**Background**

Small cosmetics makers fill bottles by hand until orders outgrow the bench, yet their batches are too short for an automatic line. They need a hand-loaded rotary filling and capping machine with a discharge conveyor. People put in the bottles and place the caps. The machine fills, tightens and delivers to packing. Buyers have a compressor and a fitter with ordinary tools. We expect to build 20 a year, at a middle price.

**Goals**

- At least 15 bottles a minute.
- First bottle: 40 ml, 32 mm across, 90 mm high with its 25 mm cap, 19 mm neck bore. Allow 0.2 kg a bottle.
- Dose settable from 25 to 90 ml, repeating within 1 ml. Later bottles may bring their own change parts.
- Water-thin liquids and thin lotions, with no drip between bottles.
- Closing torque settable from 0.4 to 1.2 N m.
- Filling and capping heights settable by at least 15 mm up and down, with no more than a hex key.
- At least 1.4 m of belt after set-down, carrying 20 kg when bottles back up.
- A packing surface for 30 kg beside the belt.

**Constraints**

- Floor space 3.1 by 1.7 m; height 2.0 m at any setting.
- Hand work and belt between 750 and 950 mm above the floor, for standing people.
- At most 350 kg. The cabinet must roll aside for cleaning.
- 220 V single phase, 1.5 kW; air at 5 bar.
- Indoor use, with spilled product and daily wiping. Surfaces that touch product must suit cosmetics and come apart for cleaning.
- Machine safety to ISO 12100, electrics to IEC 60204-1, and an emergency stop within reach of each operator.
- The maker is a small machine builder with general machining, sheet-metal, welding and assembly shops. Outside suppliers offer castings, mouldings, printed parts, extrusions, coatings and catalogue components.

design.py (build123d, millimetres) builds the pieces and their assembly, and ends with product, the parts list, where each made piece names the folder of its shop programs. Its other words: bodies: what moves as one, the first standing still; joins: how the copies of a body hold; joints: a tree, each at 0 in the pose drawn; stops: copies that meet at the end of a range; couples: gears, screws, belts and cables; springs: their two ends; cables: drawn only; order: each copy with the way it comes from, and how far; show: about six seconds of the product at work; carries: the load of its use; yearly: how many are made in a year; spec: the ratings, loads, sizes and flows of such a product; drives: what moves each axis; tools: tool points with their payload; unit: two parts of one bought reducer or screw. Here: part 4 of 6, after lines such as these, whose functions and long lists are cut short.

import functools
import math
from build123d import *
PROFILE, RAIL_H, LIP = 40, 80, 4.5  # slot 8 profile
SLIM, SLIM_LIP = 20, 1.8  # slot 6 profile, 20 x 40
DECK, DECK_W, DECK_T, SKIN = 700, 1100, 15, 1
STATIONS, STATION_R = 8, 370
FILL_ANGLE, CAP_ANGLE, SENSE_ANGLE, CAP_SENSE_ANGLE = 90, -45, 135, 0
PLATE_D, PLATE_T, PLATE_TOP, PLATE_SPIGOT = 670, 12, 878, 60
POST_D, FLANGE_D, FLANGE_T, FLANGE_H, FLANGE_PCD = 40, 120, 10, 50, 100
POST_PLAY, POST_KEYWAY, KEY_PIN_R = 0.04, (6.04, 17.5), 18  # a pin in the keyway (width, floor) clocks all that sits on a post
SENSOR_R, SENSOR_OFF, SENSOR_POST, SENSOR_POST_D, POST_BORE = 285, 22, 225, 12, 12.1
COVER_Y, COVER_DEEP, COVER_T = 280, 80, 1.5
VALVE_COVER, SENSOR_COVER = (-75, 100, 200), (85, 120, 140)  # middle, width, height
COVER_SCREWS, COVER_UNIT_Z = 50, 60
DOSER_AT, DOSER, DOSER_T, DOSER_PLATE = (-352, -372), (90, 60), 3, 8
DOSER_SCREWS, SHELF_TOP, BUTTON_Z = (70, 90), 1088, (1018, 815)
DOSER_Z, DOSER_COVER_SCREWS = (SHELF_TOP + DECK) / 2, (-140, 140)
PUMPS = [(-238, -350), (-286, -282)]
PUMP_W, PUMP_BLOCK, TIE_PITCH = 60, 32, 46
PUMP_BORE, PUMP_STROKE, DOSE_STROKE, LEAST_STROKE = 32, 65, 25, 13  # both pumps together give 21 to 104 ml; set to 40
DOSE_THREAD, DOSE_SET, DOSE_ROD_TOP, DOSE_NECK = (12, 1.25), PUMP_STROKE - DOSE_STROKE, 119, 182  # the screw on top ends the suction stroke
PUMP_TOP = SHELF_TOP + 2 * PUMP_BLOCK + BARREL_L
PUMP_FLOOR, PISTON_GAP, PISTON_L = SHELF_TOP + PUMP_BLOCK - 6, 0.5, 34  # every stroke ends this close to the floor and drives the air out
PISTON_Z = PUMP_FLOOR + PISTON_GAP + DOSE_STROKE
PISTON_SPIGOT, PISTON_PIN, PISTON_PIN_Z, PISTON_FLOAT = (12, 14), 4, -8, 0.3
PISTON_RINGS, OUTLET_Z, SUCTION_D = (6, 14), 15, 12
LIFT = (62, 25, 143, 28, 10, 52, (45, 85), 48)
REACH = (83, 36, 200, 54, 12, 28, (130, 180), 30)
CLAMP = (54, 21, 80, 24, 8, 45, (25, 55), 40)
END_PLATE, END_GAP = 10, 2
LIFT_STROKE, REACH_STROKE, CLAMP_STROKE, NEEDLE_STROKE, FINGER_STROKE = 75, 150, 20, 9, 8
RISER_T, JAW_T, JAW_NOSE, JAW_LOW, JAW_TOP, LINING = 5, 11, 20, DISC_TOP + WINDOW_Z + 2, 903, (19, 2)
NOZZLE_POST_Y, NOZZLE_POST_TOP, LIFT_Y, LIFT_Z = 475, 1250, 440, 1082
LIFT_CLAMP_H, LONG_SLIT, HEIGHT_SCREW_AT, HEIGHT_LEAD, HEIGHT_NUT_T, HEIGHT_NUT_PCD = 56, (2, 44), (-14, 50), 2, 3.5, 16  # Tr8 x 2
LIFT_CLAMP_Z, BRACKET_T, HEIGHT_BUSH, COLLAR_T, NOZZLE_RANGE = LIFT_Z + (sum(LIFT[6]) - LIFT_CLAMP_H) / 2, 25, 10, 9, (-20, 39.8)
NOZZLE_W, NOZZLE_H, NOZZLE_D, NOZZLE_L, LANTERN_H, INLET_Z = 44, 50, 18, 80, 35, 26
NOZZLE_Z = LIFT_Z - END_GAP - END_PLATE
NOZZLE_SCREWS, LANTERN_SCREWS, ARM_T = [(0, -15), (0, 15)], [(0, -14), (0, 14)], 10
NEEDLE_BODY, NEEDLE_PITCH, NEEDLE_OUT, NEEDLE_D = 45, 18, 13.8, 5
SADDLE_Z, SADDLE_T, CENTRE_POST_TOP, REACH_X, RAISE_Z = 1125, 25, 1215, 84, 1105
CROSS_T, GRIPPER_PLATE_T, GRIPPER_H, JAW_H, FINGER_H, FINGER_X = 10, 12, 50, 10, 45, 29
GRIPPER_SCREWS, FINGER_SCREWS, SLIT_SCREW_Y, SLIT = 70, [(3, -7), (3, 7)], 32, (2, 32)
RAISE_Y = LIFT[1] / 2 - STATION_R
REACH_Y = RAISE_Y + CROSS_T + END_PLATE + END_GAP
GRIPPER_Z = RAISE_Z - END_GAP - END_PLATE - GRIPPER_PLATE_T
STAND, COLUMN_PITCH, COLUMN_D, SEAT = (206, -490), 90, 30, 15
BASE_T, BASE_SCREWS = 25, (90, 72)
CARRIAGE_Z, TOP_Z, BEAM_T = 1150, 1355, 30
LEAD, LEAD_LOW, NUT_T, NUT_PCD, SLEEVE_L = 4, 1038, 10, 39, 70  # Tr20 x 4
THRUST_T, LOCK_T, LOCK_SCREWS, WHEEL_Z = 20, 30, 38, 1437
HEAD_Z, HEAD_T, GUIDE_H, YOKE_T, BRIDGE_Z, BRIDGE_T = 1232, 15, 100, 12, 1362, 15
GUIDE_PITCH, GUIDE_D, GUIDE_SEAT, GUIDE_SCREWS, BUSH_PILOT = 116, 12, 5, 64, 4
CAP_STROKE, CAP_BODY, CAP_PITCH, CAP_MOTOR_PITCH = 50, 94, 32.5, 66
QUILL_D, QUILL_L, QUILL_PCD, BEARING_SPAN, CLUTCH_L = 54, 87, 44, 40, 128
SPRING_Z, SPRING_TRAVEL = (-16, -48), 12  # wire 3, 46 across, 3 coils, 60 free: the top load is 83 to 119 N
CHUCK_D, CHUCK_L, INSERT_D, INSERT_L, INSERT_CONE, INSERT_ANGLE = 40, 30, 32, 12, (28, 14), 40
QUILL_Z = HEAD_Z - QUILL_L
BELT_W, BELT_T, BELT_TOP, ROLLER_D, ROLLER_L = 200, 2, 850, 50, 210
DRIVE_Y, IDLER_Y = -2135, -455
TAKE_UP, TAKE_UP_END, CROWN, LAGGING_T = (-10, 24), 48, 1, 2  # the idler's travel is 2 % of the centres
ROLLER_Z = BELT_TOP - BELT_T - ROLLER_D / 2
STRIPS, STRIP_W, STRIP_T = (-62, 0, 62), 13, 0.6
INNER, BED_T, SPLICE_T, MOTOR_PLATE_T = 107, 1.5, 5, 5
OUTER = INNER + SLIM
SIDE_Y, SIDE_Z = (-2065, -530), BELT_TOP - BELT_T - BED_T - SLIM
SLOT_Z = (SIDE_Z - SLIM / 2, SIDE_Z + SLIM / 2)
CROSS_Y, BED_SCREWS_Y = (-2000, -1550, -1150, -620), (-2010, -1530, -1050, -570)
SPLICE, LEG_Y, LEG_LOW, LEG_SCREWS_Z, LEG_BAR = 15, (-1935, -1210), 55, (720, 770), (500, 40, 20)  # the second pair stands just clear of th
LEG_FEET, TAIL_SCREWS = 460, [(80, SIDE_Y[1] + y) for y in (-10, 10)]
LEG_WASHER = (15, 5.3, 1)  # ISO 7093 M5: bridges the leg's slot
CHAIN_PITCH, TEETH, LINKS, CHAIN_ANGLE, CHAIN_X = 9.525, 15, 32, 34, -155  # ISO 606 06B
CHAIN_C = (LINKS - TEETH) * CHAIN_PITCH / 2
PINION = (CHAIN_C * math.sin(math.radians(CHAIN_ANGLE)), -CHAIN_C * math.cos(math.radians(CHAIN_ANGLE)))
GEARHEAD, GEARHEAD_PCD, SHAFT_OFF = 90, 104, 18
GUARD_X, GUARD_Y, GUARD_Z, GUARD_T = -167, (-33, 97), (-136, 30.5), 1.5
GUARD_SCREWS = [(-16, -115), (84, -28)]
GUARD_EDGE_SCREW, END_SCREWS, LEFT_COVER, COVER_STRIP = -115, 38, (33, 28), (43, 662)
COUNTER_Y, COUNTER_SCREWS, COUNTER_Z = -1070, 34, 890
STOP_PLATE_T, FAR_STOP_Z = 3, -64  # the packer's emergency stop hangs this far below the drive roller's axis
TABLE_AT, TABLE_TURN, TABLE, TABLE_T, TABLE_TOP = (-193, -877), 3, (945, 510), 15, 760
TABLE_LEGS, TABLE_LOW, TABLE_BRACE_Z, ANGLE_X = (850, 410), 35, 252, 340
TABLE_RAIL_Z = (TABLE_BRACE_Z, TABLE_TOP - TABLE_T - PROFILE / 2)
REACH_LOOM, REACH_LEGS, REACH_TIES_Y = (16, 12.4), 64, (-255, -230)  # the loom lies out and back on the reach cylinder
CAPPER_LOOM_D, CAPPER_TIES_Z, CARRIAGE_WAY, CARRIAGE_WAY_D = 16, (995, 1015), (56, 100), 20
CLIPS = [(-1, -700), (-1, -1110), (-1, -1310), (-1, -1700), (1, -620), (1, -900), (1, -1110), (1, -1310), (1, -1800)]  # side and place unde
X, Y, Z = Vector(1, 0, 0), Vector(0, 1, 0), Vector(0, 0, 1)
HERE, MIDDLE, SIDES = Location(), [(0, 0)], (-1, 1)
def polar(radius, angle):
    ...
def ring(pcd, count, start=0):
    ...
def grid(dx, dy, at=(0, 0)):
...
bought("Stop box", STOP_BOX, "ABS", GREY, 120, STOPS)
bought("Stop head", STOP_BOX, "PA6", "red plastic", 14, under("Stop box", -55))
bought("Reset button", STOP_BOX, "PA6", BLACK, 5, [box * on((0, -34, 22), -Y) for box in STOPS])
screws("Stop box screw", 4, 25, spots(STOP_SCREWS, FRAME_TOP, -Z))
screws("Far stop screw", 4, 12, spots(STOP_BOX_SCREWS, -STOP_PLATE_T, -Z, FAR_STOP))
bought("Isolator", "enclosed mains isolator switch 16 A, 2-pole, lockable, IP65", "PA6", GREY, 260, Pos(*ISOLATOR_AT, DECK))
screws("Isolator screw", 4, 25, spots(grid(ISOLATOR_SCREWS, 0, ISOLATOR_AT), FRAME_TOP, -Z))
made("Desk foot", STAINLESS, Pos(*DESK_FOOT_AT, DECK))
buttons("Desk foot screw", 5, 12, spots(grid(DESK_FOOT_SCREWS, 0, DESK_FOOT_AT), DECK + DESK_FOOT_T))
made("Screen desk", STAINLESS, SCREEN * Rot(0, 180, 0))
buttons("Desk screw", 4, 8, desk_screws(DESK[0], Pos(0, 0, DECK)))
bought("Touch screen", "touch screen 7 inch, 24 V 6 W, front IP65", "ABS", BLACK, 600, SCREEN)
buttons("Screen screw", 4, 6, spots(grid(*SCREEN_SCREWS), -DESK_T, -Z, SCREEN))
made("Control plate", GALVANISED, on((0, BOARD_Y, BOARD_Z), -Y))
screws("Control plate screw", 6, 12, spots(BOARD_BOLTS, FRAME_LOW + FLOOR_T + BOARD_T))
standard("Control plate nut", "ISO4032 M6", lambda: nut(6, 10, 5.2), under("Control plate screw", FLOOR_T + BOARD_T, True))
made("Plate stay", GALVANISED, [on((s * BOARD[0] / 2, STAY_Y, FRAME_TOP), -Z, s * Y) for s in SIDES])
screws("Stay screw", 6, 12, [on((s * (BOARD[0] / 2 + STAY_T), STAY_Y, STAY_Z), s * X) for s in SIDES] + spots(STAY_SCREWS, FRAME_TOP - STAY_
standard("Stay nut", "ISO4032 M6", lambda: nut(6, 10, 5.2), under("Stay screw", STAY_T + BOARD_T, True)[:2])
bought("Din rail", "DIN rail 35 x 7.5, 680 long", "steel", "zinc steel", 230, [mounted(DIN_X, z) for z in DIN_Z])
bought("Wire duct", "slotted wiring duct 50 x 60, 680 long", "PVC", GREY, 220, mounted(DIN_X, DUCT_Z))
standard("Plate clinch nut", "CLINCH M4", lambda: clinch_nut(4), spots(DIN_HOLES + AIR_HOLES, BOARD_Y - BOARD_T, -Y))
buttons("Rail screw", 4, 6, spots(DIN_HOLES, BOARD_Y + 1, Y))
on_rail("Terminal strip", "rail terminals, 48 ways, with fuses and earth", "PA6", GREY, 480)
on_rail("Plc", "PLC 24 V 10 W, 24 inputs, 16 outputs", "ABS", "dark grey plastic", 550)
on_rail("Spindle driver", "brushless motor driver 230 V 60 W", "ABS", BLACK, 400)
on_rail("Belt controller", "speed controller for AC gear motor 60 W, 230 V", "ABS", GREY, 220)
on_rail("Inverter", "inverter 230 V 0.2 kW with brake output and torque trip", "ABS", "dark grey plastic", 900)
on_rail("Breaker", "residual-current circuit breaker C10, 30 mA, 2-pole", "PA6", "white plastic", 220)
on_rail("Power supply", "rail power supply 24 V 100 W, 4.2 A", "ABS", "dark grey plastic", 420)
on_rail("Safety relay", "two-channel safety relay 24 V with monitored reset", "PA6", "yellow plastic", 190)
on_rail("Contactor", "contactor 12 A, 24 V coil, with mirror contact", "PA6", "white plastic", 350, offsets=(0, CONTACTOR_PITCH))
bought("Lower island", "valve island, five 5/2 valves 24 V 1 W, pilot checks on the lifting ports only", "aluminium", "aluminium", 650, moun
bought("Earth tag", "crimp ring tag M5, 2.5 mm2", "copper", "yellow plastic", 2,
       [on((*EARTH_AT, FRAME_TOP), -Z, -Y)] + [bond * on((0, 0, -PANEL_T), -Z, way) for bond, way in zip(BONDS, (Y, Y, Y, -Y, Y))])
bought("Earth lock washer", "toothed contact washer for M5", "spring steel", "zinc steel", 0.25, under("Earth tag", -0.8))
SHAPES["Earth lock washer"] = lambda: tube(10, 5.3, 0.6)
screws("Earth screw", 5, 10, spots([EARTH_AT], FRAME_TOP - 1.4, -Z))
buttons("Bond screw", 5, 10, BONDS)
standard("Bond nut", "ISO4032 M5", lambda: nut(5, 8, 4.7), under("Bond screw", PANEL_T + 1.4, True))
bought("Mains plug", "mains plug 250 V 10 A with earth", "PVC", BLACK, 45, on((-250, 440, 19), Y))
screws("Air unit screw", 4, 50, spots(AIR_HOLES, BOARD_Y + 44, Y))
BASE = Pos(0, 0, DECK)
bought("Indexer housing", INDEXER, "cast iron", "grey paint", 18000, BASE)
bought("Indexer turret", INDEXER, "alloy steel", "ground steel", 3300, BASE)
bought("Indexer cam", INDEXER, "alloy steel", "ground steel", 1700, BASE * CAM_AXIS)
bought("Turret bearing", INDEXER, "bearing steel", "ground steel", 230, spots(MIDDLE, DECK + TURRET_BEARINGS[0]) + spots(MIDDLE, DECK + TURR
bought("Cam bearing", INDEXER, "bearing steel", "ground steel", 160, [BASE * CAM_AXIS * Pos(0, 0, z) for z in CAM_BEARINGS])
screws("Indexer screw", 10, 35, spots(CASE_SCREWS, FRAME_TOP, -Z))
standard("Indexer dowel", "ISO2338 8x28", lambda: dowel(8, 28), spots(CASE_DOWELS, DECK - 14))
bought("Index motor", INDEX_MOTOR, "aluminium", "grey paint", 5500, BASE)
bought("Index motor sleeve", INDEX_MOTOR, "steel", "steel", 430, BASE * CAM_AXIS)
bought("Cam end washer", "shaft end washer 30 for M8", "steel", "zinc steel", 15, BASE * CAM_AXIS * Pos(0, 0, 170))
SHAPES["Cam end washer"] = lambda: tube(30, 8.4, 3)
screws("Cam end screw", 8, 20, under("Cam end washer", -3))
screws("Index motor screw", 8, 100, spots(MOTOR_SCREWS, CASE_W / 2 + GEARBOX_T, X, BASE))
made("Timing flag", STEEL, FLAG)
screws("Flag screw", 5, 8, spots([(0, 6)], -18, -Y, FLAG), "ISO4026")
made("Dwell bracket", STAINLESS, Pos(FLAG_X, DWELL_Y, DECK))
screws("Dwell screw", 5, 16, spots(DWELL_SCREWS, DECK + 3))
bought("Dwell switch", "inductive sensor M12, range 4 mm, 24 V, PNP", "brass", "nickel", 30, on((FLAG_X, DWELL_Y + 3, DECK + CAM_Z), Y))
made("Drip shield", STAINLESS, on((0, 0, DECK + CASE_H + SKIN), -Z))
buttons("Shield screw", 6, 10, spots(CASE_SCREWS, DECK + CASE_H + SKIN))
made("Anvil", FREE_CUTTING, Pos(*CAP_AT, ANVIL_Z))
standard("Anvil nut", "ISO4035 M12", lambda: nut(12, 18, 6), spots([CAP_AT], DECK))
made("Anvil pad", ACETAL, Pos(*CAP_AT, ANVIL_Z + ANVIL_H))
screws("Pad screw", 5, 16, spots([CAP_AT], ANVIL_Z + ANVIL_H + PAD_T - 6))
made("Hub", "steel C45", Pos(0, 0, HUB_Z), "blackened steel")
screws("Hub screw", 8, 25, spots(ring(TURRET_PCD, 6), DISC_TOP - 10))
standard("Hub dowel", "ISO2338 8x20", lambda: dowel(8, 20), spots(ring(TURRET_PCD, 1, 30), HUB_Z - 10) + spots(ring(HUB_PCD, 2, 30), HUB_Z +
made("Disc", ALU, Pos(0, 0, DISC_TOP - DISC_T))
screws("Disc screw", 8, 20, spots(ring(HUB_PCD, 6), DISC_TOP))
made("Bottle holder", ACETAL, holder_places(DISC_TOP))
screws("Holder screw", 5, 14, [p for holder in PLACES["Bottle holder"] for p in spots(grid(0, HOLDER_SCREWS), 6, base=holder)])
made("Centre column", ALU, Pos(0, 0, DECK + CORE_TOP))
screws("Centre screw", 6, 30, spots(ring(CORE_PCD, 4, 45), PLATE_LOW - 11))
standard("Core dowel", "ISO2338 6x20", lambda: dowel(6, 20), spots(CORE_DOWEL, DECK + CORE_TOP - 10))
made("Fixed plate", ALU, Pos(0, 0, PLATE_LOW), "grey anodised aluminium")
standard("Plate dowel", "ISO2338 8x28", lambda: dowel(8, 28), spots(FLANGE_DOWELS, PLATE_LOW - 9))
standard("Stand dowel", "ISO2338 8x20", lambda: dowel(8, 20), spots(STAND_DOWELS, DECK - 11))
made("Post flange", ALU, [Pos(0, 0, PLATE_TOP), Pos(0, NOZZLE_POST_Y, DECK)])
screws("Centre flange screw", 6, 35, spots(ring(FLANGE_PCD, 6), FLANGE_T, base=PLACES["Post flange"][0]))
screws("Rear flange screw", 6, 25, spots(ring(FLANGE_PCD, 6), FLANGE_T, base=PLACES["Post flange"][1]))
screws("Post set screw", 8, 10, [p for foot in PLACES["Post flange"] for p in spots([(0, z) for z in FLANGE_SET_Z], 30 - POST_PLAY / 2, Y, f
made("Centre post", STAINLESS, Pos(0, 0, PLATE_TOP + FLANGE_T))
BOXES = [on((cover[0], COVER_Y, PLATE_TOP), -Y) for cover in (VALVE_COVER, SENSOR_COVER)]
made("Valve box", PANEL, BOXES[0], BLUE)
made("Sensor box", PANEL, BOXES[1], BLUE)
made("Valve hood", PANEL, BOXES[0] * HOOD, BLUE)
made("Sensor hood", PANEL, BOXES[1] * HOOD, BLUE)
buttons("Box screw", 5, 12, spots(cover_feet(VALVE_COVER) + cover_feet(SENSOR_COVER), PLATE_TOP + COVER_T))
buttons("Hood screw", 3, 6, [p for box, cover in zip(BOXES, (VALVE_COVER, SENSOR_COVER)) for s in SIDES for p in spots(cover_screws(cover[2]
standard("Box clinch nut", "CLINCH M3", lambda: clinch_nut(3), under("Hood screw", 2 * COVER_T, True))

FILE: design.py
bought("Edge trim", "rubber edge bush for an opening of 80 x 40", "rubber EPDM", "black rubber", 2.6, [box * on((0, cover[2], 30), Y) for box, cover in zip(BOXES, (VALVE_COVER, SENSOR_COVER))])
bought("Upper island", "valve island, four 5/2 valves 24 V 1 W, pilot checks on the lifting ports only", "aluminium", "aluminium", 560, BOXES[0] * Pos(0, COVER_UNIT_Z, COVER_T))
bought("Distributor", "sensor distributor, eight M8 sockets, 24 V", "PA6", BLACK, 210, BOXES[1] * Pos(0, COVER_UNIT_Z, COVER_T))
screws("Box unit screw", 4, 50, [p for box in BOXES for p in spots(grid(island_width(4) - 12, 0, (0, COVER_UNIT_Z)), COVER_T + 44, base=box)])
standard("Box unit nut", "ISO4032 M4", lambda: nut(4, 7, 3.2), under("Box unit screw", 44 + COVER_T, True))
CLAMP_FRAME = Rot(0, 0, CAP_ANGLE) * on((CLAMP_R, 0, PLATE_TOP + RISER_T), -X, -Y)
CLAMP_UNIT = "twin-rod air cylinder 16 x 20 with magnet piston"
made("Clamp riser", ALU, CLAMP_FRAME * on((0, -RISER_T, 0), Y, -X))
bought("Clamp cylinder", CLAMP_UNIT, "aluminium", "aluminium", 190, CLAMP_FRAME)
bought("Clamp slide", CLAMP_UNIT, "steel", "chrome", 85, CLAMP_FRAME)
screws("Clamp screw", 4, 35, [CLAMP_FRAME * p for p in guided_screws(CLAMP)])
made("Clamp jaw", ALU, CLAMP_FRAME * on((0, JAW_LOW - PLATE_TOP - RISER_T, -END_GAP - END_PLATE), Y))
bought("Jaw lining", "self-adhesive rubber strip 19 x 2", "rubber NBR", "black rubber", 1, under("Clamp jaw", -1))
screws("Jaw screw", 5, 16, [CLAMP_FRAME * p for p in guided_tool(CLAMP, JAW_T + LINING[1] - JAW_SINK)])

# Sensors: bottle, cap, and the counter on the belt
COUNTER = Pos(OUTER + COVER_T + 13, COUNTER_Y)
made("Sensor foot", ALU, [stand * Pos(0, 0, PLATE_TOP) for stand in SENSOR_STANDS], "black anodised aluminium")
screws("Sensor foot screw", 4, 16, [p for foot in PLACES["Sensor foot"] for p in spots(SENSOR_FOOT_SCREWS, 6, base=foot)])
screws("Sensor set screw", 5, 6, [foot * on((12, 0, 20), X) for foot in PLACES["Sensor foot"]], "ISO4026")
made("Sensor post", FREE_CUTTING, PLACES["Sensor foot"] + [COUNTER * Pos(0, 0, TABLE_TOP + 10)])
made("Counter bracket", ALU, COUNTER * Pos(0, 0, SLOT_Z[0] - 10), "black anodised aluminium")
made("Sensor clamp", ALU, [stand * Pos(0, 0, z) * Rot(0, 0, -90) for stand, z in zip(SENSOR_STANDS, (908, 933))] + [COUNTER * Pos(0, 0, COUNTER_Z - 11) * Rot(0, 0, 70)],
     "black anodised aluminium")
bought("Photo sensor", "photoelectric sensor M12, diffuse, 24 V, PNP", "brass", "nickel", 30, [clamp * on((SENSOR_OFF, -12, 11), -Y) for clamp in PLACES["Sensor clamp"]])
bought("Star knob", *KNOB, [clamp * on((-18, 0, 11), -X) for clamp in PLACES["Sensor clamp"]] + [PLACES["Counter bracket"][0] * on((18, 0, 10), X)])

# Dosing unit
POST_FACE = on((DOSER_AT[0], DOSER_AT[1] - DOSER[1] / 2, DOSER_Z), -Y)
DOSING_UNIT = "stainless air cylinder 40 x 65 with magnet piston, and a stop screw with lock nut for the return stroke"
made("Doser foot", STAINLESS, Pos(*DOSER_AT, DECK))
made("Doser post", STAINLESS, POST_FACE * Rot(0, 180, 0))
made("Pump shelf", STAINLESS, Pos(*DOSER_AT, SHELF_TOP - DOSER_PLATE))
made("Doser cover", STAINLESS, POST_FACE * Pos(0, 0, -DOSER[1] - 2 * COVER_T))
screws("Doser screw", 6, 20, spots(grid(*DOSER_SCREWS, DOSER_AT), DECK + DOSER_PLATE))
buttons("Doser cover screw", 3, 6, [p for s in SIDES for p in spots([(y, 10 - DOSER[1]) for y in DOSER_COVER_SCREWS], s * (DOSER[0] / 2 + COVER_T), s * X, POST_FACE)])
bought("Start button", "push button 22 mm, momentary, 1 NO", "PA6", "#d8a520 plastic", 36, POST_FACE * Pos(0, BUTTON_Z[0] - DOSER_Z))
bought("Mode switch", "selector switch 22 mm, two positions", "PA6", GREY, 40, POST_FACE * Pos(0, BUTTON_Z[1] - DOSER_Z))
bought("Button nut", "fixing ring M22 x 1.5", "PA6", GREY, 3, under("Start button", DOSER_T, True) + under("Mode switch", DOSER_T, True))
made("Valve block", ACETAL, spots(PUMPS, SHELF_TOP), BLACK)
bought("Suction valve", "spring check valve, flow from 12 mm compression end to sealed G1/4, stainless 316", WETTED, "stainless steel", 80, spots(PUMPS, SHELF_TOP, -Z))
bought("Delivery valve", "spring check valve, flow from sealed G1/4 to hose nut 10 x 18, stainless 316", WETTED, "stainless steel", 80,
       [valve * on((0, PUMP_W / 2, OUTLET_Z), Y) for valve in PLACES["Valve block"]])
made("Barrel", WETTED, spots(PUMPS, SHELF_TOP + PUMP_BLOCK))
standard("Barrel seal", "ORING 39.5x1.5", lambda: o_ring(39.5, 1.5), spots(PUMPS, SHELF_TOP + PUMP_BLOCK - 3))
made("Pump head", ALU, spots(PUMPS, PUMP_TOP - PUMP_BLOCK), "black anodised aluminium")
screws("Tie rod", 5, 222, spots([p for at in PUMPS for p in grid(TIE_PITCH, TIE_PITCH, at)], PUMP_TOP + 6), "ROD")
standard("Tie nut", "ISO4032 M5", lambda: nut(5, 8, 4.7), under("Tie rod", 6))
bought("Dosing cylinder", DOSING_UNIT, "stainless steel", "stainless steel", 520, spots(PUMPS, PUMP_TOP))
bought("Dosing rod", DOSING_UNIT, "stainless steel", "chrome", 200, spots(PUMPS, PUMP_TOP - DOSE_SET))
bought("Dose screw", DOSING_UNIT, "stainless steel", "stainless steel", 100, spots(PUMPS, PUMP_TOP))
bought("Dose nut", DOSING_UNIT, "stainless steel", "stainless steel", 10, spots(PUMPS, PUMP_TOP + DOSE_NECK))
bought("Band switch", "reed switch 24 V on a band clip 42", "stainless steel", "stainless steel", 12, [Pos(*at, PUMP_TOP + 42 + z) for at in PUMPS for z in (0, DOSE_STROKE)])
made("Piston rod", WETTED, spots(PUMPS, PISTON_Z + PISTON_L))
made("Piston", "PTFE", spots(PUMPS, PISTON_Z), "white plastic")
standard("Piston seal", "ORING 26.5x3", lambda: o_ring(26.5, 3), [Pos(*at, PISTON_Z + z) for at in PUMPS for z in PISTON_RINGS])
standard("Piston pin", "ISO2338 4x28", lambda: dowel(PISTON_PIN, 28), [rod * on((-14, 0, PISTON_PIN_Z), X) for rod in PLACES["Piston rod"]])

# Nozzle station
LIFT_FRAME, NOZZLE = Pos(0, LIFT_Y, LIFT_Z) * Rot(0, 0, 180), Pos(*polar(STATION_R, FILL_ANGLE), NOZZLE_Z)
RAISE_FRAME = Pos(0, RAISE_Y, RAISE_Z) * Rot(0, 0, 180)
NEEDLE_FRAME = NOZZLE * Pos(0, 0, NOZZLE_H + LANTERN_H)
LIFT_UNIT, NEEDLE_UNIT = "twin-rod air cylinder 20 x 75 with magnet piston", "short-stroke air cylinder 16 x 10 with magnet piston, rod tapped M4"
REED = "reed switch 24 V with clip for a 4 mm slot"


def reeds(frame, size, stroke):
    return [frame * Pos(6 * s, size[1], size[2] / 2 + s * stroke / 2) for s in SIDES]


made("Nozzle post", STAINLESS, Pos(0, NOZZLE_POST_Y, DECK + FLANGE_T))
made("Lift clamp", ALU, Pos(0, NOZZLE_POST_Y, LIFT_CLAMP_Z))
made("Screw bracket", ALU, Pos(0, NOZZLE_POST_Y, NOZZLE_POST_TOP - BRACKET_T))
AT_SCREW, HEIGHT_UNIT = Pos(0, NOZZLE_POST_Y) * Pos(*HEIGHT_SCREW_AT), "stainless lead screw Tr8x2 with brass flange nut, ends machined"
bought("Height screw", HEIGHT_UNIT, "stainless steel", "stainless steel", 62, AT_SCREW * Pos(0, 0, LOW_COLLAR_Z))
bought("Height nut", HEIGHT_UNIT, "brass", "brass", 12, AT_SCREW * Pos(0, 0, LIFT_CLAMP_Z))
screws("Height nut screw", 3, 10, spots(ring(HEIGHT_NUT_PCD, 4, 45), LIFT_CLAMP_Z - HEIGHT_NUT_T, -Z, AT_SCREW))
bought("Height bush", "flanged plain bush 8 x 10 x 10", "acetal", GREY, 0.5, spots(MIDDLE, NOZZLE_POST_TOP, Z, AT_SCREW) + spots(MIDDLE, NOZZLE_POST_TOP - BRACKET_T, -Z, AT_SCREW))
bought("Height collar", "clamp collar 8 x 18 x 9", "stainless steel", "stainless steel", 14,
       [AT_SCREW * Pos(0, 0, z) for z in (LOW_COLLAR_Z, LIFT_CLAMP_Z + LIFT_CLAMP_H + NOZZLE_RANGE[1])])

bought("Small handwheel", "disc handwheel 60, bore 8, with handle", "aluminium", "chrome", 65, AT_SCREW * Pos(0, 0, SMALL_WHEEL_Z))
screws("Small wheel screw", 4, 6, spots([(0, SMALL_WHEEL_Z + 9)], 9, X, AT_SCREW), "ISO4026")
bought("Lift cylinder", LIFT_UNIT, "aluminium", "aluminium", 470, [LIFT_FRAME, RAISE_FRAME])
bought("Lift slide", LIFT_UNIT, "steel", "chrome", 210, [LIFT_FRAME, RAISE_FRAME])
bought("Lift switch", REED, "PA6", BLACK, 3, reeds(LIFT_FRAME, LIFT, LIFT_STROKE) + reeds(RAISE_FRAME, LIFT, LIFT_STROKE))
screws("Lift screw", 4, 35, [frame * p for frame in (LIFT_FRAME, RAISE_FRAME) for p in guided_screws(LIFT)])
made("Nozzle arm", ALU, NOZZLE * Pos(0, 0, -ARM_T))
screws("Nozzle screw", 5, 20, spots(NOZZLE_SCREWS, -ARM_T, -Z, NOZZLE) + [LIFT_FRAME * p for p in guided_tool(LIFT, ARM_T)])
made("Nozzle body", WETTED, NOZZLE)
made("Nozzle tube", WETTED, NOZZLE)
standard("Nozzle seal", "ORING 12x1.5", lambda: o_ring(12, 1.5), [NOZZLE * Pos(0, 0, 1)])
made("Needle", WETTED, NOZZLE)
made("Needle tip", "PTFE", NOZZLE * Pos(0, 0, SEAT_Z), "white plastic")
standard("Needle seal", "ORING 4.7x2", lambda: o_ring(4.7, 2), [NOZZLE * Pos(0, 0, NOZZLE_H - 1.3)])
made("Lantern", WETTED, NOZZLE * Pos(0, 0, NOZZLE_H))
screws("Lantern screw", 4, 20, spots(LANTERN_SCREWS, -23, base=NEEDLE_FRAME))
bought("Needle cylinder", NEEDLE_UNIT, "aluminium", "aluminium", 81, NEEDLE_FRAME)
bought("Needle rod", NEEDLE_UNIT, "stainless steel", "stainless steel", 14, NEEDLE_FRAME)
screws("Needle cylinder screw", 3, 50, spots(grid(NEEDLE_PITCH, NEEDLE_PITCH), NEEDLE_BODY, base=NEEDLE_FRAME))
bought("Hose elbow", "swivel elbow, sealed G1/4 to hose nut 10 x 18, stainless 316", WETTED, "stainless steel", 85, [NOZZLE * on((s * NOZZLE_W / 2, 0, INLET_Z), s * X, Z) for s in SIDES])

# Transfer head
REACH_FRAME, GRIPPER = on((REACH_X, REACH_Y, SADDLE_Z + SADDLE_T), Y, -X), Pos(0, -STATION_R, GRIPPER_Z)
REACH_UNIT, GRIPPER_UNIT = "guided air cylinder 20 x 150 with magnet piston", "finger air cylinder (parallel gripper), two pistons, 2 x 8 stroke, 40 N"
JAWS = [GRIPPER * Rot(0, 0, turn) * Pos(FINGER_X, 0, -GRIPPER_H) for turn in (0, 180)]
made("Saddle arm", ALU, Pos(0, 0, SADDLE_Z))
screws("Slit screw", 8, 55, spots([(SLIT_SCREW_Y, z) for z in LIFT_CLAMP_SCREWS], 32, X, PLACES["Lift clamp"][0]) + spots([(SLIT_SCREW_Y, SADDLE_Z + SADDLE_T / 2)], 32, X)
       + spots([(SLIT_SCREW_Y, BRACKET_T / 2)], 32, X, PLACES["Screw bracket"][0]))
KEYED = {"Post flange": FLANGE_PIN_Z, "Saddle arm": SADDLE_T / 2, "Lift clamp": LIFT_CLAMP_H / 2, "Screw bracket": BRACKET_T / 2}
standard("Key pin", "ISO2338 6x12", lambda: dowel(6, 12), [place * on((-KEY_PIN_R, 0, z), -X) for name, z in KEYED.items() for place in PLACES[name]])
bought("Reach cylinder", REACH_UNIT, "aluminium", "aluminium", 1250, REACH_FRAME)
bought("Reach slide", REACH_UNIT, "steel", "chrome", 520, REACH_FRAME)
bought("Reach switch", REED, "PA6", BLACK, 3, reeds(REACH_FRAME, REACH, REACH_STROKE))
screws("Reach screw", 4, 45, [REACH_FRAME * p for p in guided_screws(REACH)])
bought("Reach tie", "cable tie 4.8 x 370", "PA6", "white plastic", 2, [on((REACH_X, y, SADDLE_Z + SADDLE_T), -Y) for y in REACH_TIES_Y])
made("Cross plate", ALU, on((0, RAISE_Y + CROSS_T, RAISE_Z), -Y))
screws("Cross plate screw", 5, 20, [REACH_FRAME * p for p in guided_tool(REACH, CROSS_T)])
made("Gripper plate", ALU, GRIPPER)
screws("Gripper plate screw", 5, 16, [RAISE_FRAME * p for p in guided_tool(LIFT, GRIPPER_PLATE_T - 5.5)])
bought("Gripper", GRIPPER_UNIT, "aluminium", "aluminium", 280, GRIPPER)
bought("Gripper jaw", GRIPPER_UNIT, "steel", "ground steel", 50, JAWS)
screws("Gripper screw", 4, 20, spots(grid(GRIPPER_SCREWS, 0), GRIPPER_PLATE_T, base=GRIPPER))
made("Finger", ACETAL, [jaw * Pos(0, 0, -JAW_H - FINGER_H) for jaw in JAWS])
screws("Finger screw", 4, 30, [p for finger in PLACES["Finger"] for p in spots(FINGER_SCREWS, 21, -Z, finger)])
bought("Clamp switch", REED, "PA6", BLACK, 3, reeds(CLAMP_FRAME, CLAMP, CLAMP_STROKE)[1])
bought("Gripper switch", REED, "PA6", BLACK, 3, GRIPPER * Pos(0, 15, -22))
bought("Needle switch", REED, "PA6", BLACK, 3, NEEDLE_FRAME * Pos(14.5, 0, 28) * Rot(0, 0, -90))
SWITCHED = {"Lift": "Lift cylinder", "Reach": "Reach cylinder", "Capper": "Capper cylinder", "Clamp": "Clamp cylinder", "Gripper": "Gripper", "Needle": "Needle cylinder"}
SHAPES.update({name + " switch": make_reed_switch for name in SWITCHED})

# Capper
AT_STAND, AT_TOOL = Pos(*STAND), Pos(*CAP_AT)
TOP, HEAD_TOP = TOP_Z + BEAM_T, HEAD_Z + HEAD_T
CAP_FRAME, GUIDES = AT_TOOL * Pos(0, 0, BRIDGE_Z + BRIDGE_T), grid(0, GUIDE_PITCH, CAP_AT)
LEAD_UNIT, THRUST_UNIT = "lead screw Tr20x4 with bronze flange nut, ends machined", "axial ball bearing 51102"
CAP_UNIT, CAP_MOTOR = "compact air cylinder 32 x 50, through rod, with magnet piston", "brushless gear motor 60 W, 10:1, 300 rpm, 1.7 N m"
CLUTCH = "magnetic capping clutch with sprung housing, slips at 0.3 to 1.4 N m, 83 to 119 N over 12 mm"
made("Capper base", ALU, AT_STAND * BASE)
screws("Capper base screw", 8, 30, spots(grid(*BASE_SCREWS, STAND), DECK + BASE_T - 9))
made("Column", "hardened shaft steel", spots(COLUMNS, DECK + SEAT, base=AT_STAND), "chrome")
screws("Column foot screw", 8, 25, spots(COLUMNS, DECK + 9, -Z, AT_STAND))
screws("Column top screw", 8, 25, spots(COLUMNS, TOP - 9, base=AT_STAND))
bought("Column tie", "cable tie 4.8 x 200", "PA6", "white plastic", 1, [AT_STAND * Pos(*COLUMNS[1], z) for z in CAPPER_TIES_Z])
made("Top plate", ALU, Pos(*STAND, TOP_Z))
made("Carriage", ALU, Pos(*STAND, CARRIAGE_Z))
made("Column bush", "phosphor bronze", spots(COLUMNS, CARRIAGE_Z + BEAM_T, Z, AT_STAND) + spots(COLUMNS, CARRIAGE_Z, -Z, AT_STAND), "nickel")
bought("Lead screw", LEAD_UNIT, "steel C45", "blackened steel", 780, Pos(*STAND, LEAD_LOW))
bought("Lead nut", LEAD_UNIT, "bronze", "bronze", 230, Pos(*STAND, CARRIAGE_Z))
screws("Lead nut screw", 4, 20, spots(ring(NUT_PCD, 4, 45), CARRIAGE_Z - NUT_T, -Z, AT_STAND))
made("Stop sleeve", ALU, Pos(*STAND, LEAD_LOW - 8), "black anodised aluminium")
buttons("Sleeve screw", 8, 20, spots([STAND], LEAD_LOW - 8, -Z))
bought("Lead bush", "flanged plain bush 15 x 17 x 17", "acetal", GREY, 2, Pos(*STAND, TOP_Z))
bought("Thrust seat", THRUST_UNIT, "bearing steel", "ground steel", 15, Pos(*STAND, TOP))
bought("Thrust washer", THRUST_UNIT, "bearing steel", "ground steel", 9, Pos(*STAND, TOP + 6.3))
bought("Thrust nut", "self-locking slotted nut M15 x 1", "steel", "zinc steel", 18, Pos(*STAND, TOP + 9))
made("Thrust block", ALU, Pos(*STAND, TOP))
made("Lock block", ALU, Pos(*STAND, TOP + THRUST_T), "black anodised aluminium")
screws("Lock screw", 5, 60, spots(grid(LOCK_SCREWS, 0, STAND), TOP + THRUST_T + LOCK_T))
bought("Clamping lever", "adjustable clamping lever M6 x 16, lever 63 mm, brass tip", "zinc", "black paint", 78, AT_STAND * on((0, -22, TOP + THRUST_T + LOCK_T / 2), -Y) * Rot(0, 0, -40))
bought("Handwheel", "disc handwheel 80, bore 12, with handle", "bakelite", BLACK, 120, Pos(*STAND, WHEEL_Z))
screws("Handwheel screw", 5, 8, spots([(0, WHEEL_Z + 6)], 13, X, AT_STAND), "ISO4026")
made("Guide rod", "hardened shaft steel", spots(GUIDES, CARRIAGE_Z + BEAM_T - GUIDE_SEAT), "chrome")
screws("Guide foot screw", 6, 35, spots(GUIDES, CARRIAGE_Z, -Z))
screws("Guide top screw", 6, 20, spots(GUIDES, BRIDGE_Z + BRIDGE_T))
made("Head plate", ALU, Pos(*CAP_AT, HEAD_Z))
made("Guide block", ALU, [on((x, y, HEAD_TOP), -Y) for x, y in GUIDES], "grey anodised aluminium")
bought("Ball bush", "linear ball bush 12 x 21 x 30, standard, 410 N", "bearing steel", "ground steel", 42, spots(GUIDES, HEAD_TOP - BUSH_PILOT) + spots(GUIDES, HEAD_TOP + GUIDE_H - 30.2))
SHAPES["Ball bush"] = lambda: tube(21, 12.04, 30)
made("Bush spacer", ALU, spots(GUIDES, HEAD_TOP - BUSH_PILOT + 30))
screws("Head screw", 6, 20, spots(grid(GUIDE_SCREWS, GUIDE_PITCH, CAP_AT), HEAD_Z + 7, -Z))
made("Yoke", ALU, Pos(*CAP_AT, HEAD_TOP + GUIDE_H), "grey anodised aluminium")
screws("Yoke screw", 6, 25, spots(grid(GUIDE_SCREWS, GUIDE_PITCH, CAP_AT), HEAD_TOP + GUIDE_H + YOKE_T))
buttons("Rod screw", 8, 25, spots([CAP_AT], HEAD_TOP + GUIDE_H, -Z))
made("Bridge", ALU, Pos(*CAP_AT, BRIDGE_Z))
bought("Capper cylinder", CAP_UNIT, "aluminium", "aluminium", 350, CAP_FRAME)
bought("Capper rod", CAP_UNIT, "steel and aluminium", "aluminium", 240, CAP_FRAME)
bought("Capper switch", REED, "PA6", BLACK, 3, [CAP_FRAME * Pos(-23.5, 6 * s, (CAP_BODY + s * CAP_STROKE) / 2) * Rot(0, 0, 90) for s in SIDES])
screws("Capper cylinder screw", 6, 20, spots(grid(CAP_PITCH, CAP_PITCH, CAP_AT), BRIDGE_Z + 7, -Z))
bought("Cap motor", CAP_MOTOR, "aluminium", "dark grey paint", 1300, Pos(*CAP_AT, HEAD_TOP))
bought("Cap motor shaft", CAP_MOTOR, "steel", "steel", 55, Pos(*CAP_AT, HEAD_TOP))
screws("Cap motor screw", 5, 20, spots(grid(CAP_MOTOR_PITCH, CAP_MOTOR_PITCH, CAP_AT), HEAD_Z + 6, -Z))
QUILL = Pos(*CAP_AT, QUILL_Z)
made("Spindle housing", ALU, QUILL)
screws("Housing screw", 4, 20, spots(ring(QUILL_PCD, 4, 45), HEAD_TOP - 5, base=AT_TOOL))
bearing("Spindle bearing", 6002, 32, 20.4, 9, [QUILL * Pos(0, 0, BEARING_SPAN - 9), QUILL])
made("Bearing spacer", ALU, QUILL * Pos(0, 0, 9))
made("Spindle spacer", FREE_CUTTING, PLACES["Bearing spacer"])
made("Bearing cap", ALU, QUILL * Pos(0, 0, -5))
screws("Bearing cap screw", 4, 14, spots(ring(QUILL_PCD, 4, 45), -5, -Z, QUILL))
made("Spindle", FREE_CUTTING, QUILL)
screws("Spindle screw", 5, 6, spots([(0, SPINDLE_SET_Z)], 11, X, QUILL), "ISO4026")
bought("Clutch hub", CLUTCH, "stainless steel", "stainless steel", 300, QUILL)
bought("Clutch spring", CLUTCH, "stainless steel", "stainless steel", 37, QUILL * Pos(0, 0, SPRING_Z[1]))
bought("Clutch", CLUTCH, "stainless steel", "stainless steel", 700, QUILL)
bought("Clutch quill", CLUTCH, "stainless steel", "stainless steel", 180, QUILL)
made("Chuck", FREE_CUTTING, QUILL * Pos(0, 0, -CLUTCH_L - CHUCK_L))
bought("Chuck insert", "capping chuck insert 32 x 12, nitrile rubber 70 Shore A, for caps of 16 to 27", "rubber NBR", "black rubber", 8, PLACES["Chuck"])
bought("Throttle", "push-in elbow with exhaust throttle G1/8, 6 mm tube", "brass", "nickel", 22,
       [pump * port for pump in PLACES["Dosing cylinder"] for port in DOSE_PORTS] + [CAP_FRAME * port for port in CAP_PORTS])
bought("Small throttle", "push-in elbow with exhaust throttle M5, 6 mm tube", "brass", "nickel", 10,
       [frame * port * Rot(0, 0, turn) for frame, size, turn in ((LIFT_FRAME, LIFT, 180), (RAISE_FRAME, LIFT, 180), (REACH_FRAME, REACH, 0), (CLAMP_FRAME, CLAMP, 0))
        for port in guided_ports(size)] + [NEEDLE_FRAME * port for port in NEEDLE_PORTS] + [GRIPPER * port for port in GRIPPER_PORTS])


# Conveyor
def beside(x, y=DRIVE_Y, z=ROLLER_Z):
    return on((x, y, z), X)


def outward(x, y=DRIVE_Y):
    return [on((s * x, y, ROLLER_Z), s * X) for s in SIDES]


RAIL_X, MOTOR_FACE = (INNER + OUTER) / 2, -OUTER - MOTOR_PLATE_T
BELT, BELT_MOTOR = "PVC conveyor belt 200 x 2, 3506 endless, with three strips", "AC gear motor 60 W, 230 V, 25:1, 56 rpm, 8 N m"
# The belt is stretched 0.3 % as drawn, and 1.7 % at the end of the take-up
CHAIN_FRAME = beside(CHAIN_X) * Rot(0, 0, CHAIN_ANGLE - 90)
SPROCKETS = [CHAIN_FRAME * Rot(0, 0, 90), CHAIN_FRAME * Pos(CHAIN_C, 0) * Rot(0, 0, -90)]
made("Conveyor rail", EXTRUDED, [on((s * RAIL_X, SIDE_Y[0], SIDE_Z), Y, -X) for s in SIDES])
bought("Cable clip", "snap-in cable clip for slot 6", "PA6", BLACK, 0.9, spots([(s * RAIL_X, y) for s, y in CLIPS], SIDE_Z - SLIM))
made("Cross bar", ALU, [beside(-INNER, y, z) for y, z in CROSS_SCREWS])
made("Slider bed", STAINLESS, Pos(0, SIDE_Y[0], SIDE_Z + SLIM))
buttons("Bed screw", 4, 6, spots([(s * RAIL_X, y) for y in BED_SCREWS_Y for s in SIDES], SIDE_Z + SLIM + BED_T))
screws("Counter screw", 4, 30, spots(grid(COUNTER_SCREWS, 0, (0, 10)), 11, X, PLACES["Counter bracket"][0]))
bought("Small hammer nut", "hammer nut for profile 20, slot 6, M4, steel", "mild steel", "zinc steel", 1.2,
       [place * Rot(0, 0, 90) for place in under("Bed screw", BED_T + SLIM_LIP)] + under("Counter screw", 24 + COVER_T + SLIM_LIP))
made("Left cover", STAINLESS, beside(-OUTER - COVER_T))

made("Cover strip", STAINLESS, Pos(LEFT_COVER[0] - OUTER - COVER_T, DRIVE_Y + LEFT_COVER[1], ROLLER_Z + GUARD_Z[1]))
made("Right cover", STAINLESS, on((OUTER + COVER_T, DRIVE_Y, ROLLER_Z), -X, -Y))
made("Left drive plate", ALU, beside(-RAIL_X), "black anodised aluminium")
made("Right drive plate", ALU, beside(RAIL_X), "black anodised aluminium")
made("Idler plate", ALU, [beside(s * RAIL_X, IDLER_Y) for s in SIDES], "black anodised aluminium")
made("Splice plate", STAINLESS, [beside(x, SIDE_Y[0], SIDE_Z) for x in (-INNER, INNER - SPLICE_T)])
made("Leg gusset", STAINLESS, [beside(x, y, SIDE_Z) for y in LEG_Y for x in (-INNER, INNER - SPLICE_T)])
made("Tail bracket", STAINLESS, [Pos(0, SIDE_Y[1], DECK) * Rot(0, 0, turn) for turn in (180, 0)])
screws("Tail screw", 6, 16, spots([(s * x, y) for s in SIDES for x, y in TAIL_SCREWS], DECK + SPLICE_T))
made("Conveyor leg", EXTRUDED, spots([p for y in LEG_Y for p in grid(2 * RAIL_X, 0, (0, y))], LEG_LOW))
made("Leg bar", ALU, [Pos(0, y, LEG_LOW - LEG_BAR[2]) for y in LEG_Y])
screws("Leg bar screw", 5, 35, spots([p for y in LEG_Y for p in grid(2 * RAIL_X, SLIM, (0, y))], LEG_LOW - LEG_BAR[2], -Z))
bought("Leg washer", "large or penny washer ISO7093 M5, 15 x 1, zinc steel", "mild steel", "zinc steel", 1.2, [p for s in SIDES for p in spots(GUSSET_LOW, s * OUTER, s * X)])
SHAPES["Leg washer"] = lambda: tube(*LEG_WASHER)
screws("Leg screw", 5, 30, under("Leg washer", -LEG_WASHER[2]))
screws("Side screw", 5, 30, [p for s in SIDES for p in spots(SPLICES[1] + GUSSET_TOP + CROSS_SCREWS, s * (OUTER + COVER_T), s * X)]
       + spots(SPLICES[0], OUTER + COVER_T, X) + spots(SPLICES[0], MOTOR_FACE, -X))
made("Stop plate", STAINLESS, beside(OUTER + COVER_T))
screws("End screw", 5, 16, spots(grid(END_SCREWS, END_SCREWS, (DRIVE_Y, ROLLER_Z)), OUTER + COVER_T + STOP_PLATE_T, X))
made("Drive roller", ALU, beside(-ROLLER_L / 2), "#d9d4b0 paint")
bought("Roller lagging", "self-adhesive rubber lagging, 2 thick, 65 Shore A, wound on", "rubber NBR", "black rubber", 75, PLACES["Drive roller"])
made("Idler roller", ALU, beside(-ROLLER_L / 2, IDLER_Y))
made("Drive stub", FREE_CUTTING, SPROCKETS[0] * on((0, 0, -CHAIN_X - INNER), -Z))
made("Plain stub", FREE_CUTTING, beside(INNER))
bought("Key", "parallel key A 5 x 5 x 20", "steel C45", "steel", 4, PLACES["Drive stub"][0] * on((4.5, 0, KEY_Z), X, Z))
made("Idler shaft", FREE_CUTTING, beside(0, IDLER_Y))
screws("Take-up screw", 6, 60, spots(grid(2 * RAIL_X, 0, (0, ROLLER_Z)), IDLER_Y + TAKE_UP_END, Y))
made("Idler spacer", ACETAL, outward(ROLLER_L / 2, IDLER_Y))
bearing("Roller bearing", 6202, 35, 21.4, 11, outward(INNER) + outward(ROLLER_L / 2 - 11, IDLER_Y))
bought("Belt", BELT, "rubber", "#4b4e52 rubber", 1700, beside(0))
bought("Belt strip", BELT, "rubber", "#e4e6e2 plastic", 35, [beside(x) for x in STRIPS])
made("Motor plate", STEEL, beside(MOTOR_FACE), "black paint")
bought("Belt motor", BELT_MOTOR, "aluminium", "#323f5e paint", 3900, beside(-OUTER) * Pos(PINION[0], PINION[1] - SHAFT_OFF))
bought("Belt motor shaft", BELT_MOTOR, "steel", "steel", 100, SPROCKETS[1] * Pos(0, 0, -CHAIN_X - OUTER))
buttons("Belt motor screw", 6, 16, spots(shifted(GEARHEAD_SCREWS, (DRIVE_Y, ROLLER_Z)), MOTOR_FACE, -X))
bought("Sprocket", "sprocket 06B-1, 15 teeth, bore 15, keyway 5", "steel C45", "steel", 168, SPROCKETS)
screws("Sprocket screw", 5, 6, [wheel * on((15.5, 0, 12.5), X) for wheel in SPROCKETS], "ISO4026")
bought("Chain", "roller chain 06B-1, simplex, 32 pitches", "steel", "grey steel", 125, CHAIN_FRAME)
made("Chain guard", STAINLESS, beside(GUARD_X))
made("Guard spacer", ALU, spots(GUARD_SCREWS, GUARD_T, base=beside(GUARD_X)))
buttons("Guard screw", 5, 40, spots(GUARD_SCREWS, 0, -Z, beside(GUARD_X)))
buttons("Guard edge screw", 3, 6, spots([(-OUTER - MOTOR_PLATE_T / 2, ROLLER_Z + GUARD_EDGE_SCREW)], DRIVE_Y + GUARD_Y[0], -Y))

# Table
BENCH, TABLE_UNDER = Pos(*TABLE_AT) * Rot(0, 0, TABLE_TURN), TABLE_TOP - TABLE_T
made("Table leg", EXTRUDED, spots(grid(*TABLE_LEGS), TABLE_LOW, base=BENCH))
made("Long table rail", EXTRUDED, [BENCH * on(((PROFILE - TABLE_LEGS[0]) / 2, s * TABLE_LEGS[1] / 2, z), X) for z in TABLE_RAIL_Z for s in SIDES])
made("Short table rail", EXTRUDED, [BENCH * on((s * TABLE_LEGS[0] / 2, (PROFILE - TABLE_LEGS[1]) / 2, z), Y) for z in TABLE_RAIL_Z for s in SIDES])
buttons("Table screw", 8, 20, [rail * end for name, pitch in zip(("Long table rail", "Short table rail"), TABLE_LEGS) for rail in PLACES[name]
                               for end in (on((0, 0, -LIP), -Z), Pos(0, 0, pitch - PROFILE + LIP))])
made("Table top", "plywood", BENCH * Pos(0, 0, TABLE_UNDER), "white paint")
made("Table angle", STAINLESS, [PLACES["Table top"][0] * angle for angle in ANGLES])
buttons("Angle screw", 6, 12, [angle * on((0, 2, PROFILE / 2), Y) for angle in PLACES["Table angle"]])
slot_nuts("Angle nut", PLACES["Angle screw"], 2, [BENCH.x_axis.direction])
screws("Top screw", 4.2, 13, [angle * Pos(0, 21, 2) for angle in PLACES["Table angle"]], "TAPPING")
bought("Small foot", "levelling foot M8 x 30, base 50, 200 kg", "steel and PA6", BLACK, 35, spots(grid(*TABLE_LEGS), base=BENCH) + spots([p for y in LEG_Y for p in grid(LEG_FEET, 0, (0, y))]))
standard("Small foot nut", "ISO4032 M8", lambda: nut(8, 13, 6.8), under("Small foot", 6.8 - TABLE_LOW))
bought("Parts bin", "parts bin 198 x 138 x 62", "PP", "#d0161f plastic", 110, Pos(-315, -522, DECK) * Rot(0, 0, -22), prop=True)
bought("Bottle", "bottle 40 ml", "HDPE", "white plastic", 8, spots([(-62, 20), (-30, -12), (-18, 30), (14, 8), (50, 28), (52, -14)], 2, base=PLACES["Parts bin"][0]), prop=True)
bought("Jar", "jar 750 ml with screw cap", "HDPE", "white plastic", 70, Pos(-205, -430, DECK), prop=True)
bought("Jar cap", "jar 750 ml with screw cap", "PP", "#2456d6 plastic", 14, PLACES["Jar"], prop=True)


def every(*names):
    return [f"{name}-{k + 1}" for name in names for k in range(len(PLACES[name]))]


def some(name, *numbers):
    return [f"{name}-{k}" for k in numbers]


def place_of(copy):
    name, _, number = copy.rpartition("-")
    return PLACES[name][int(number) - 1]


def listed(vector):
    return [round(v, 5) + 0 for v in vector]


def copies(name, make=None):
    shape = (make or SHAPES[name])()
    return [place * shape for place in PLACES[name]]


# Order of assembly. Set screws, and all screws and rod ends on what turns or strokes, go in with medium-strength threadlocker.
# Flanges, feet and boxes that cover a hole in the deck are bedded in food-grade silicone.

def put(what, way=Z, travel=200):
    return [{"put": what if isinstance(what, list) else every(what), "from": listed(way), "travel": travel}]


def axial(what, travel=70, sense=1):
    """Each copy comes in along its own z axis."""
    ways = {}
    for copy in what if isinstance(what, list) else every(what):
        ways.setdefault(tuple(listed(place_of(copy).z_axis.direction * sense)), []).append(copy)
    return [step for way, names in ways.items() for step in put(names, way, travel)]


def drive(*names):
    return [step for name in names for step in axial(name)]


def quarter_turn(copy):
    return {"at": listed(place_of(copy).position), "axis": listed(place_of(copy).z_axis.direction), "angle": 90}


def turned_in(what):
    """Hammer nuts drop into their groove and turn a quarter."""
    return [{**axial([copy], 30)[0], "turn": quarter_turn(copy)} for copy in every(what)]


def led(what, *moves):
    return [{"put": what, "path": [listed(move) for move in moves]}]


def from_below(what, way=-X):
    """In at an open side, and up into the deck."""
    return led(what if isinstance(what, list) else every(what), -120 * Z, 1100 * way)


def bonded(number):
    return drive(some("Bond screw", number), some("Earth tag", number + 1), some("Earth lock washer", number + 1), some("Bond nut", number))


def group(name, steps, way=Z, travel=300):
    return [{"group": name, "steps": steps}, *put(["@" + name], way, travel)]


def laid(what, how):
    return [{"put": what, "in_place": how}]


def slid_rail(rail, heads):
    return group(rail.lower(), put([rail]) + drive(heads), Z, 650)
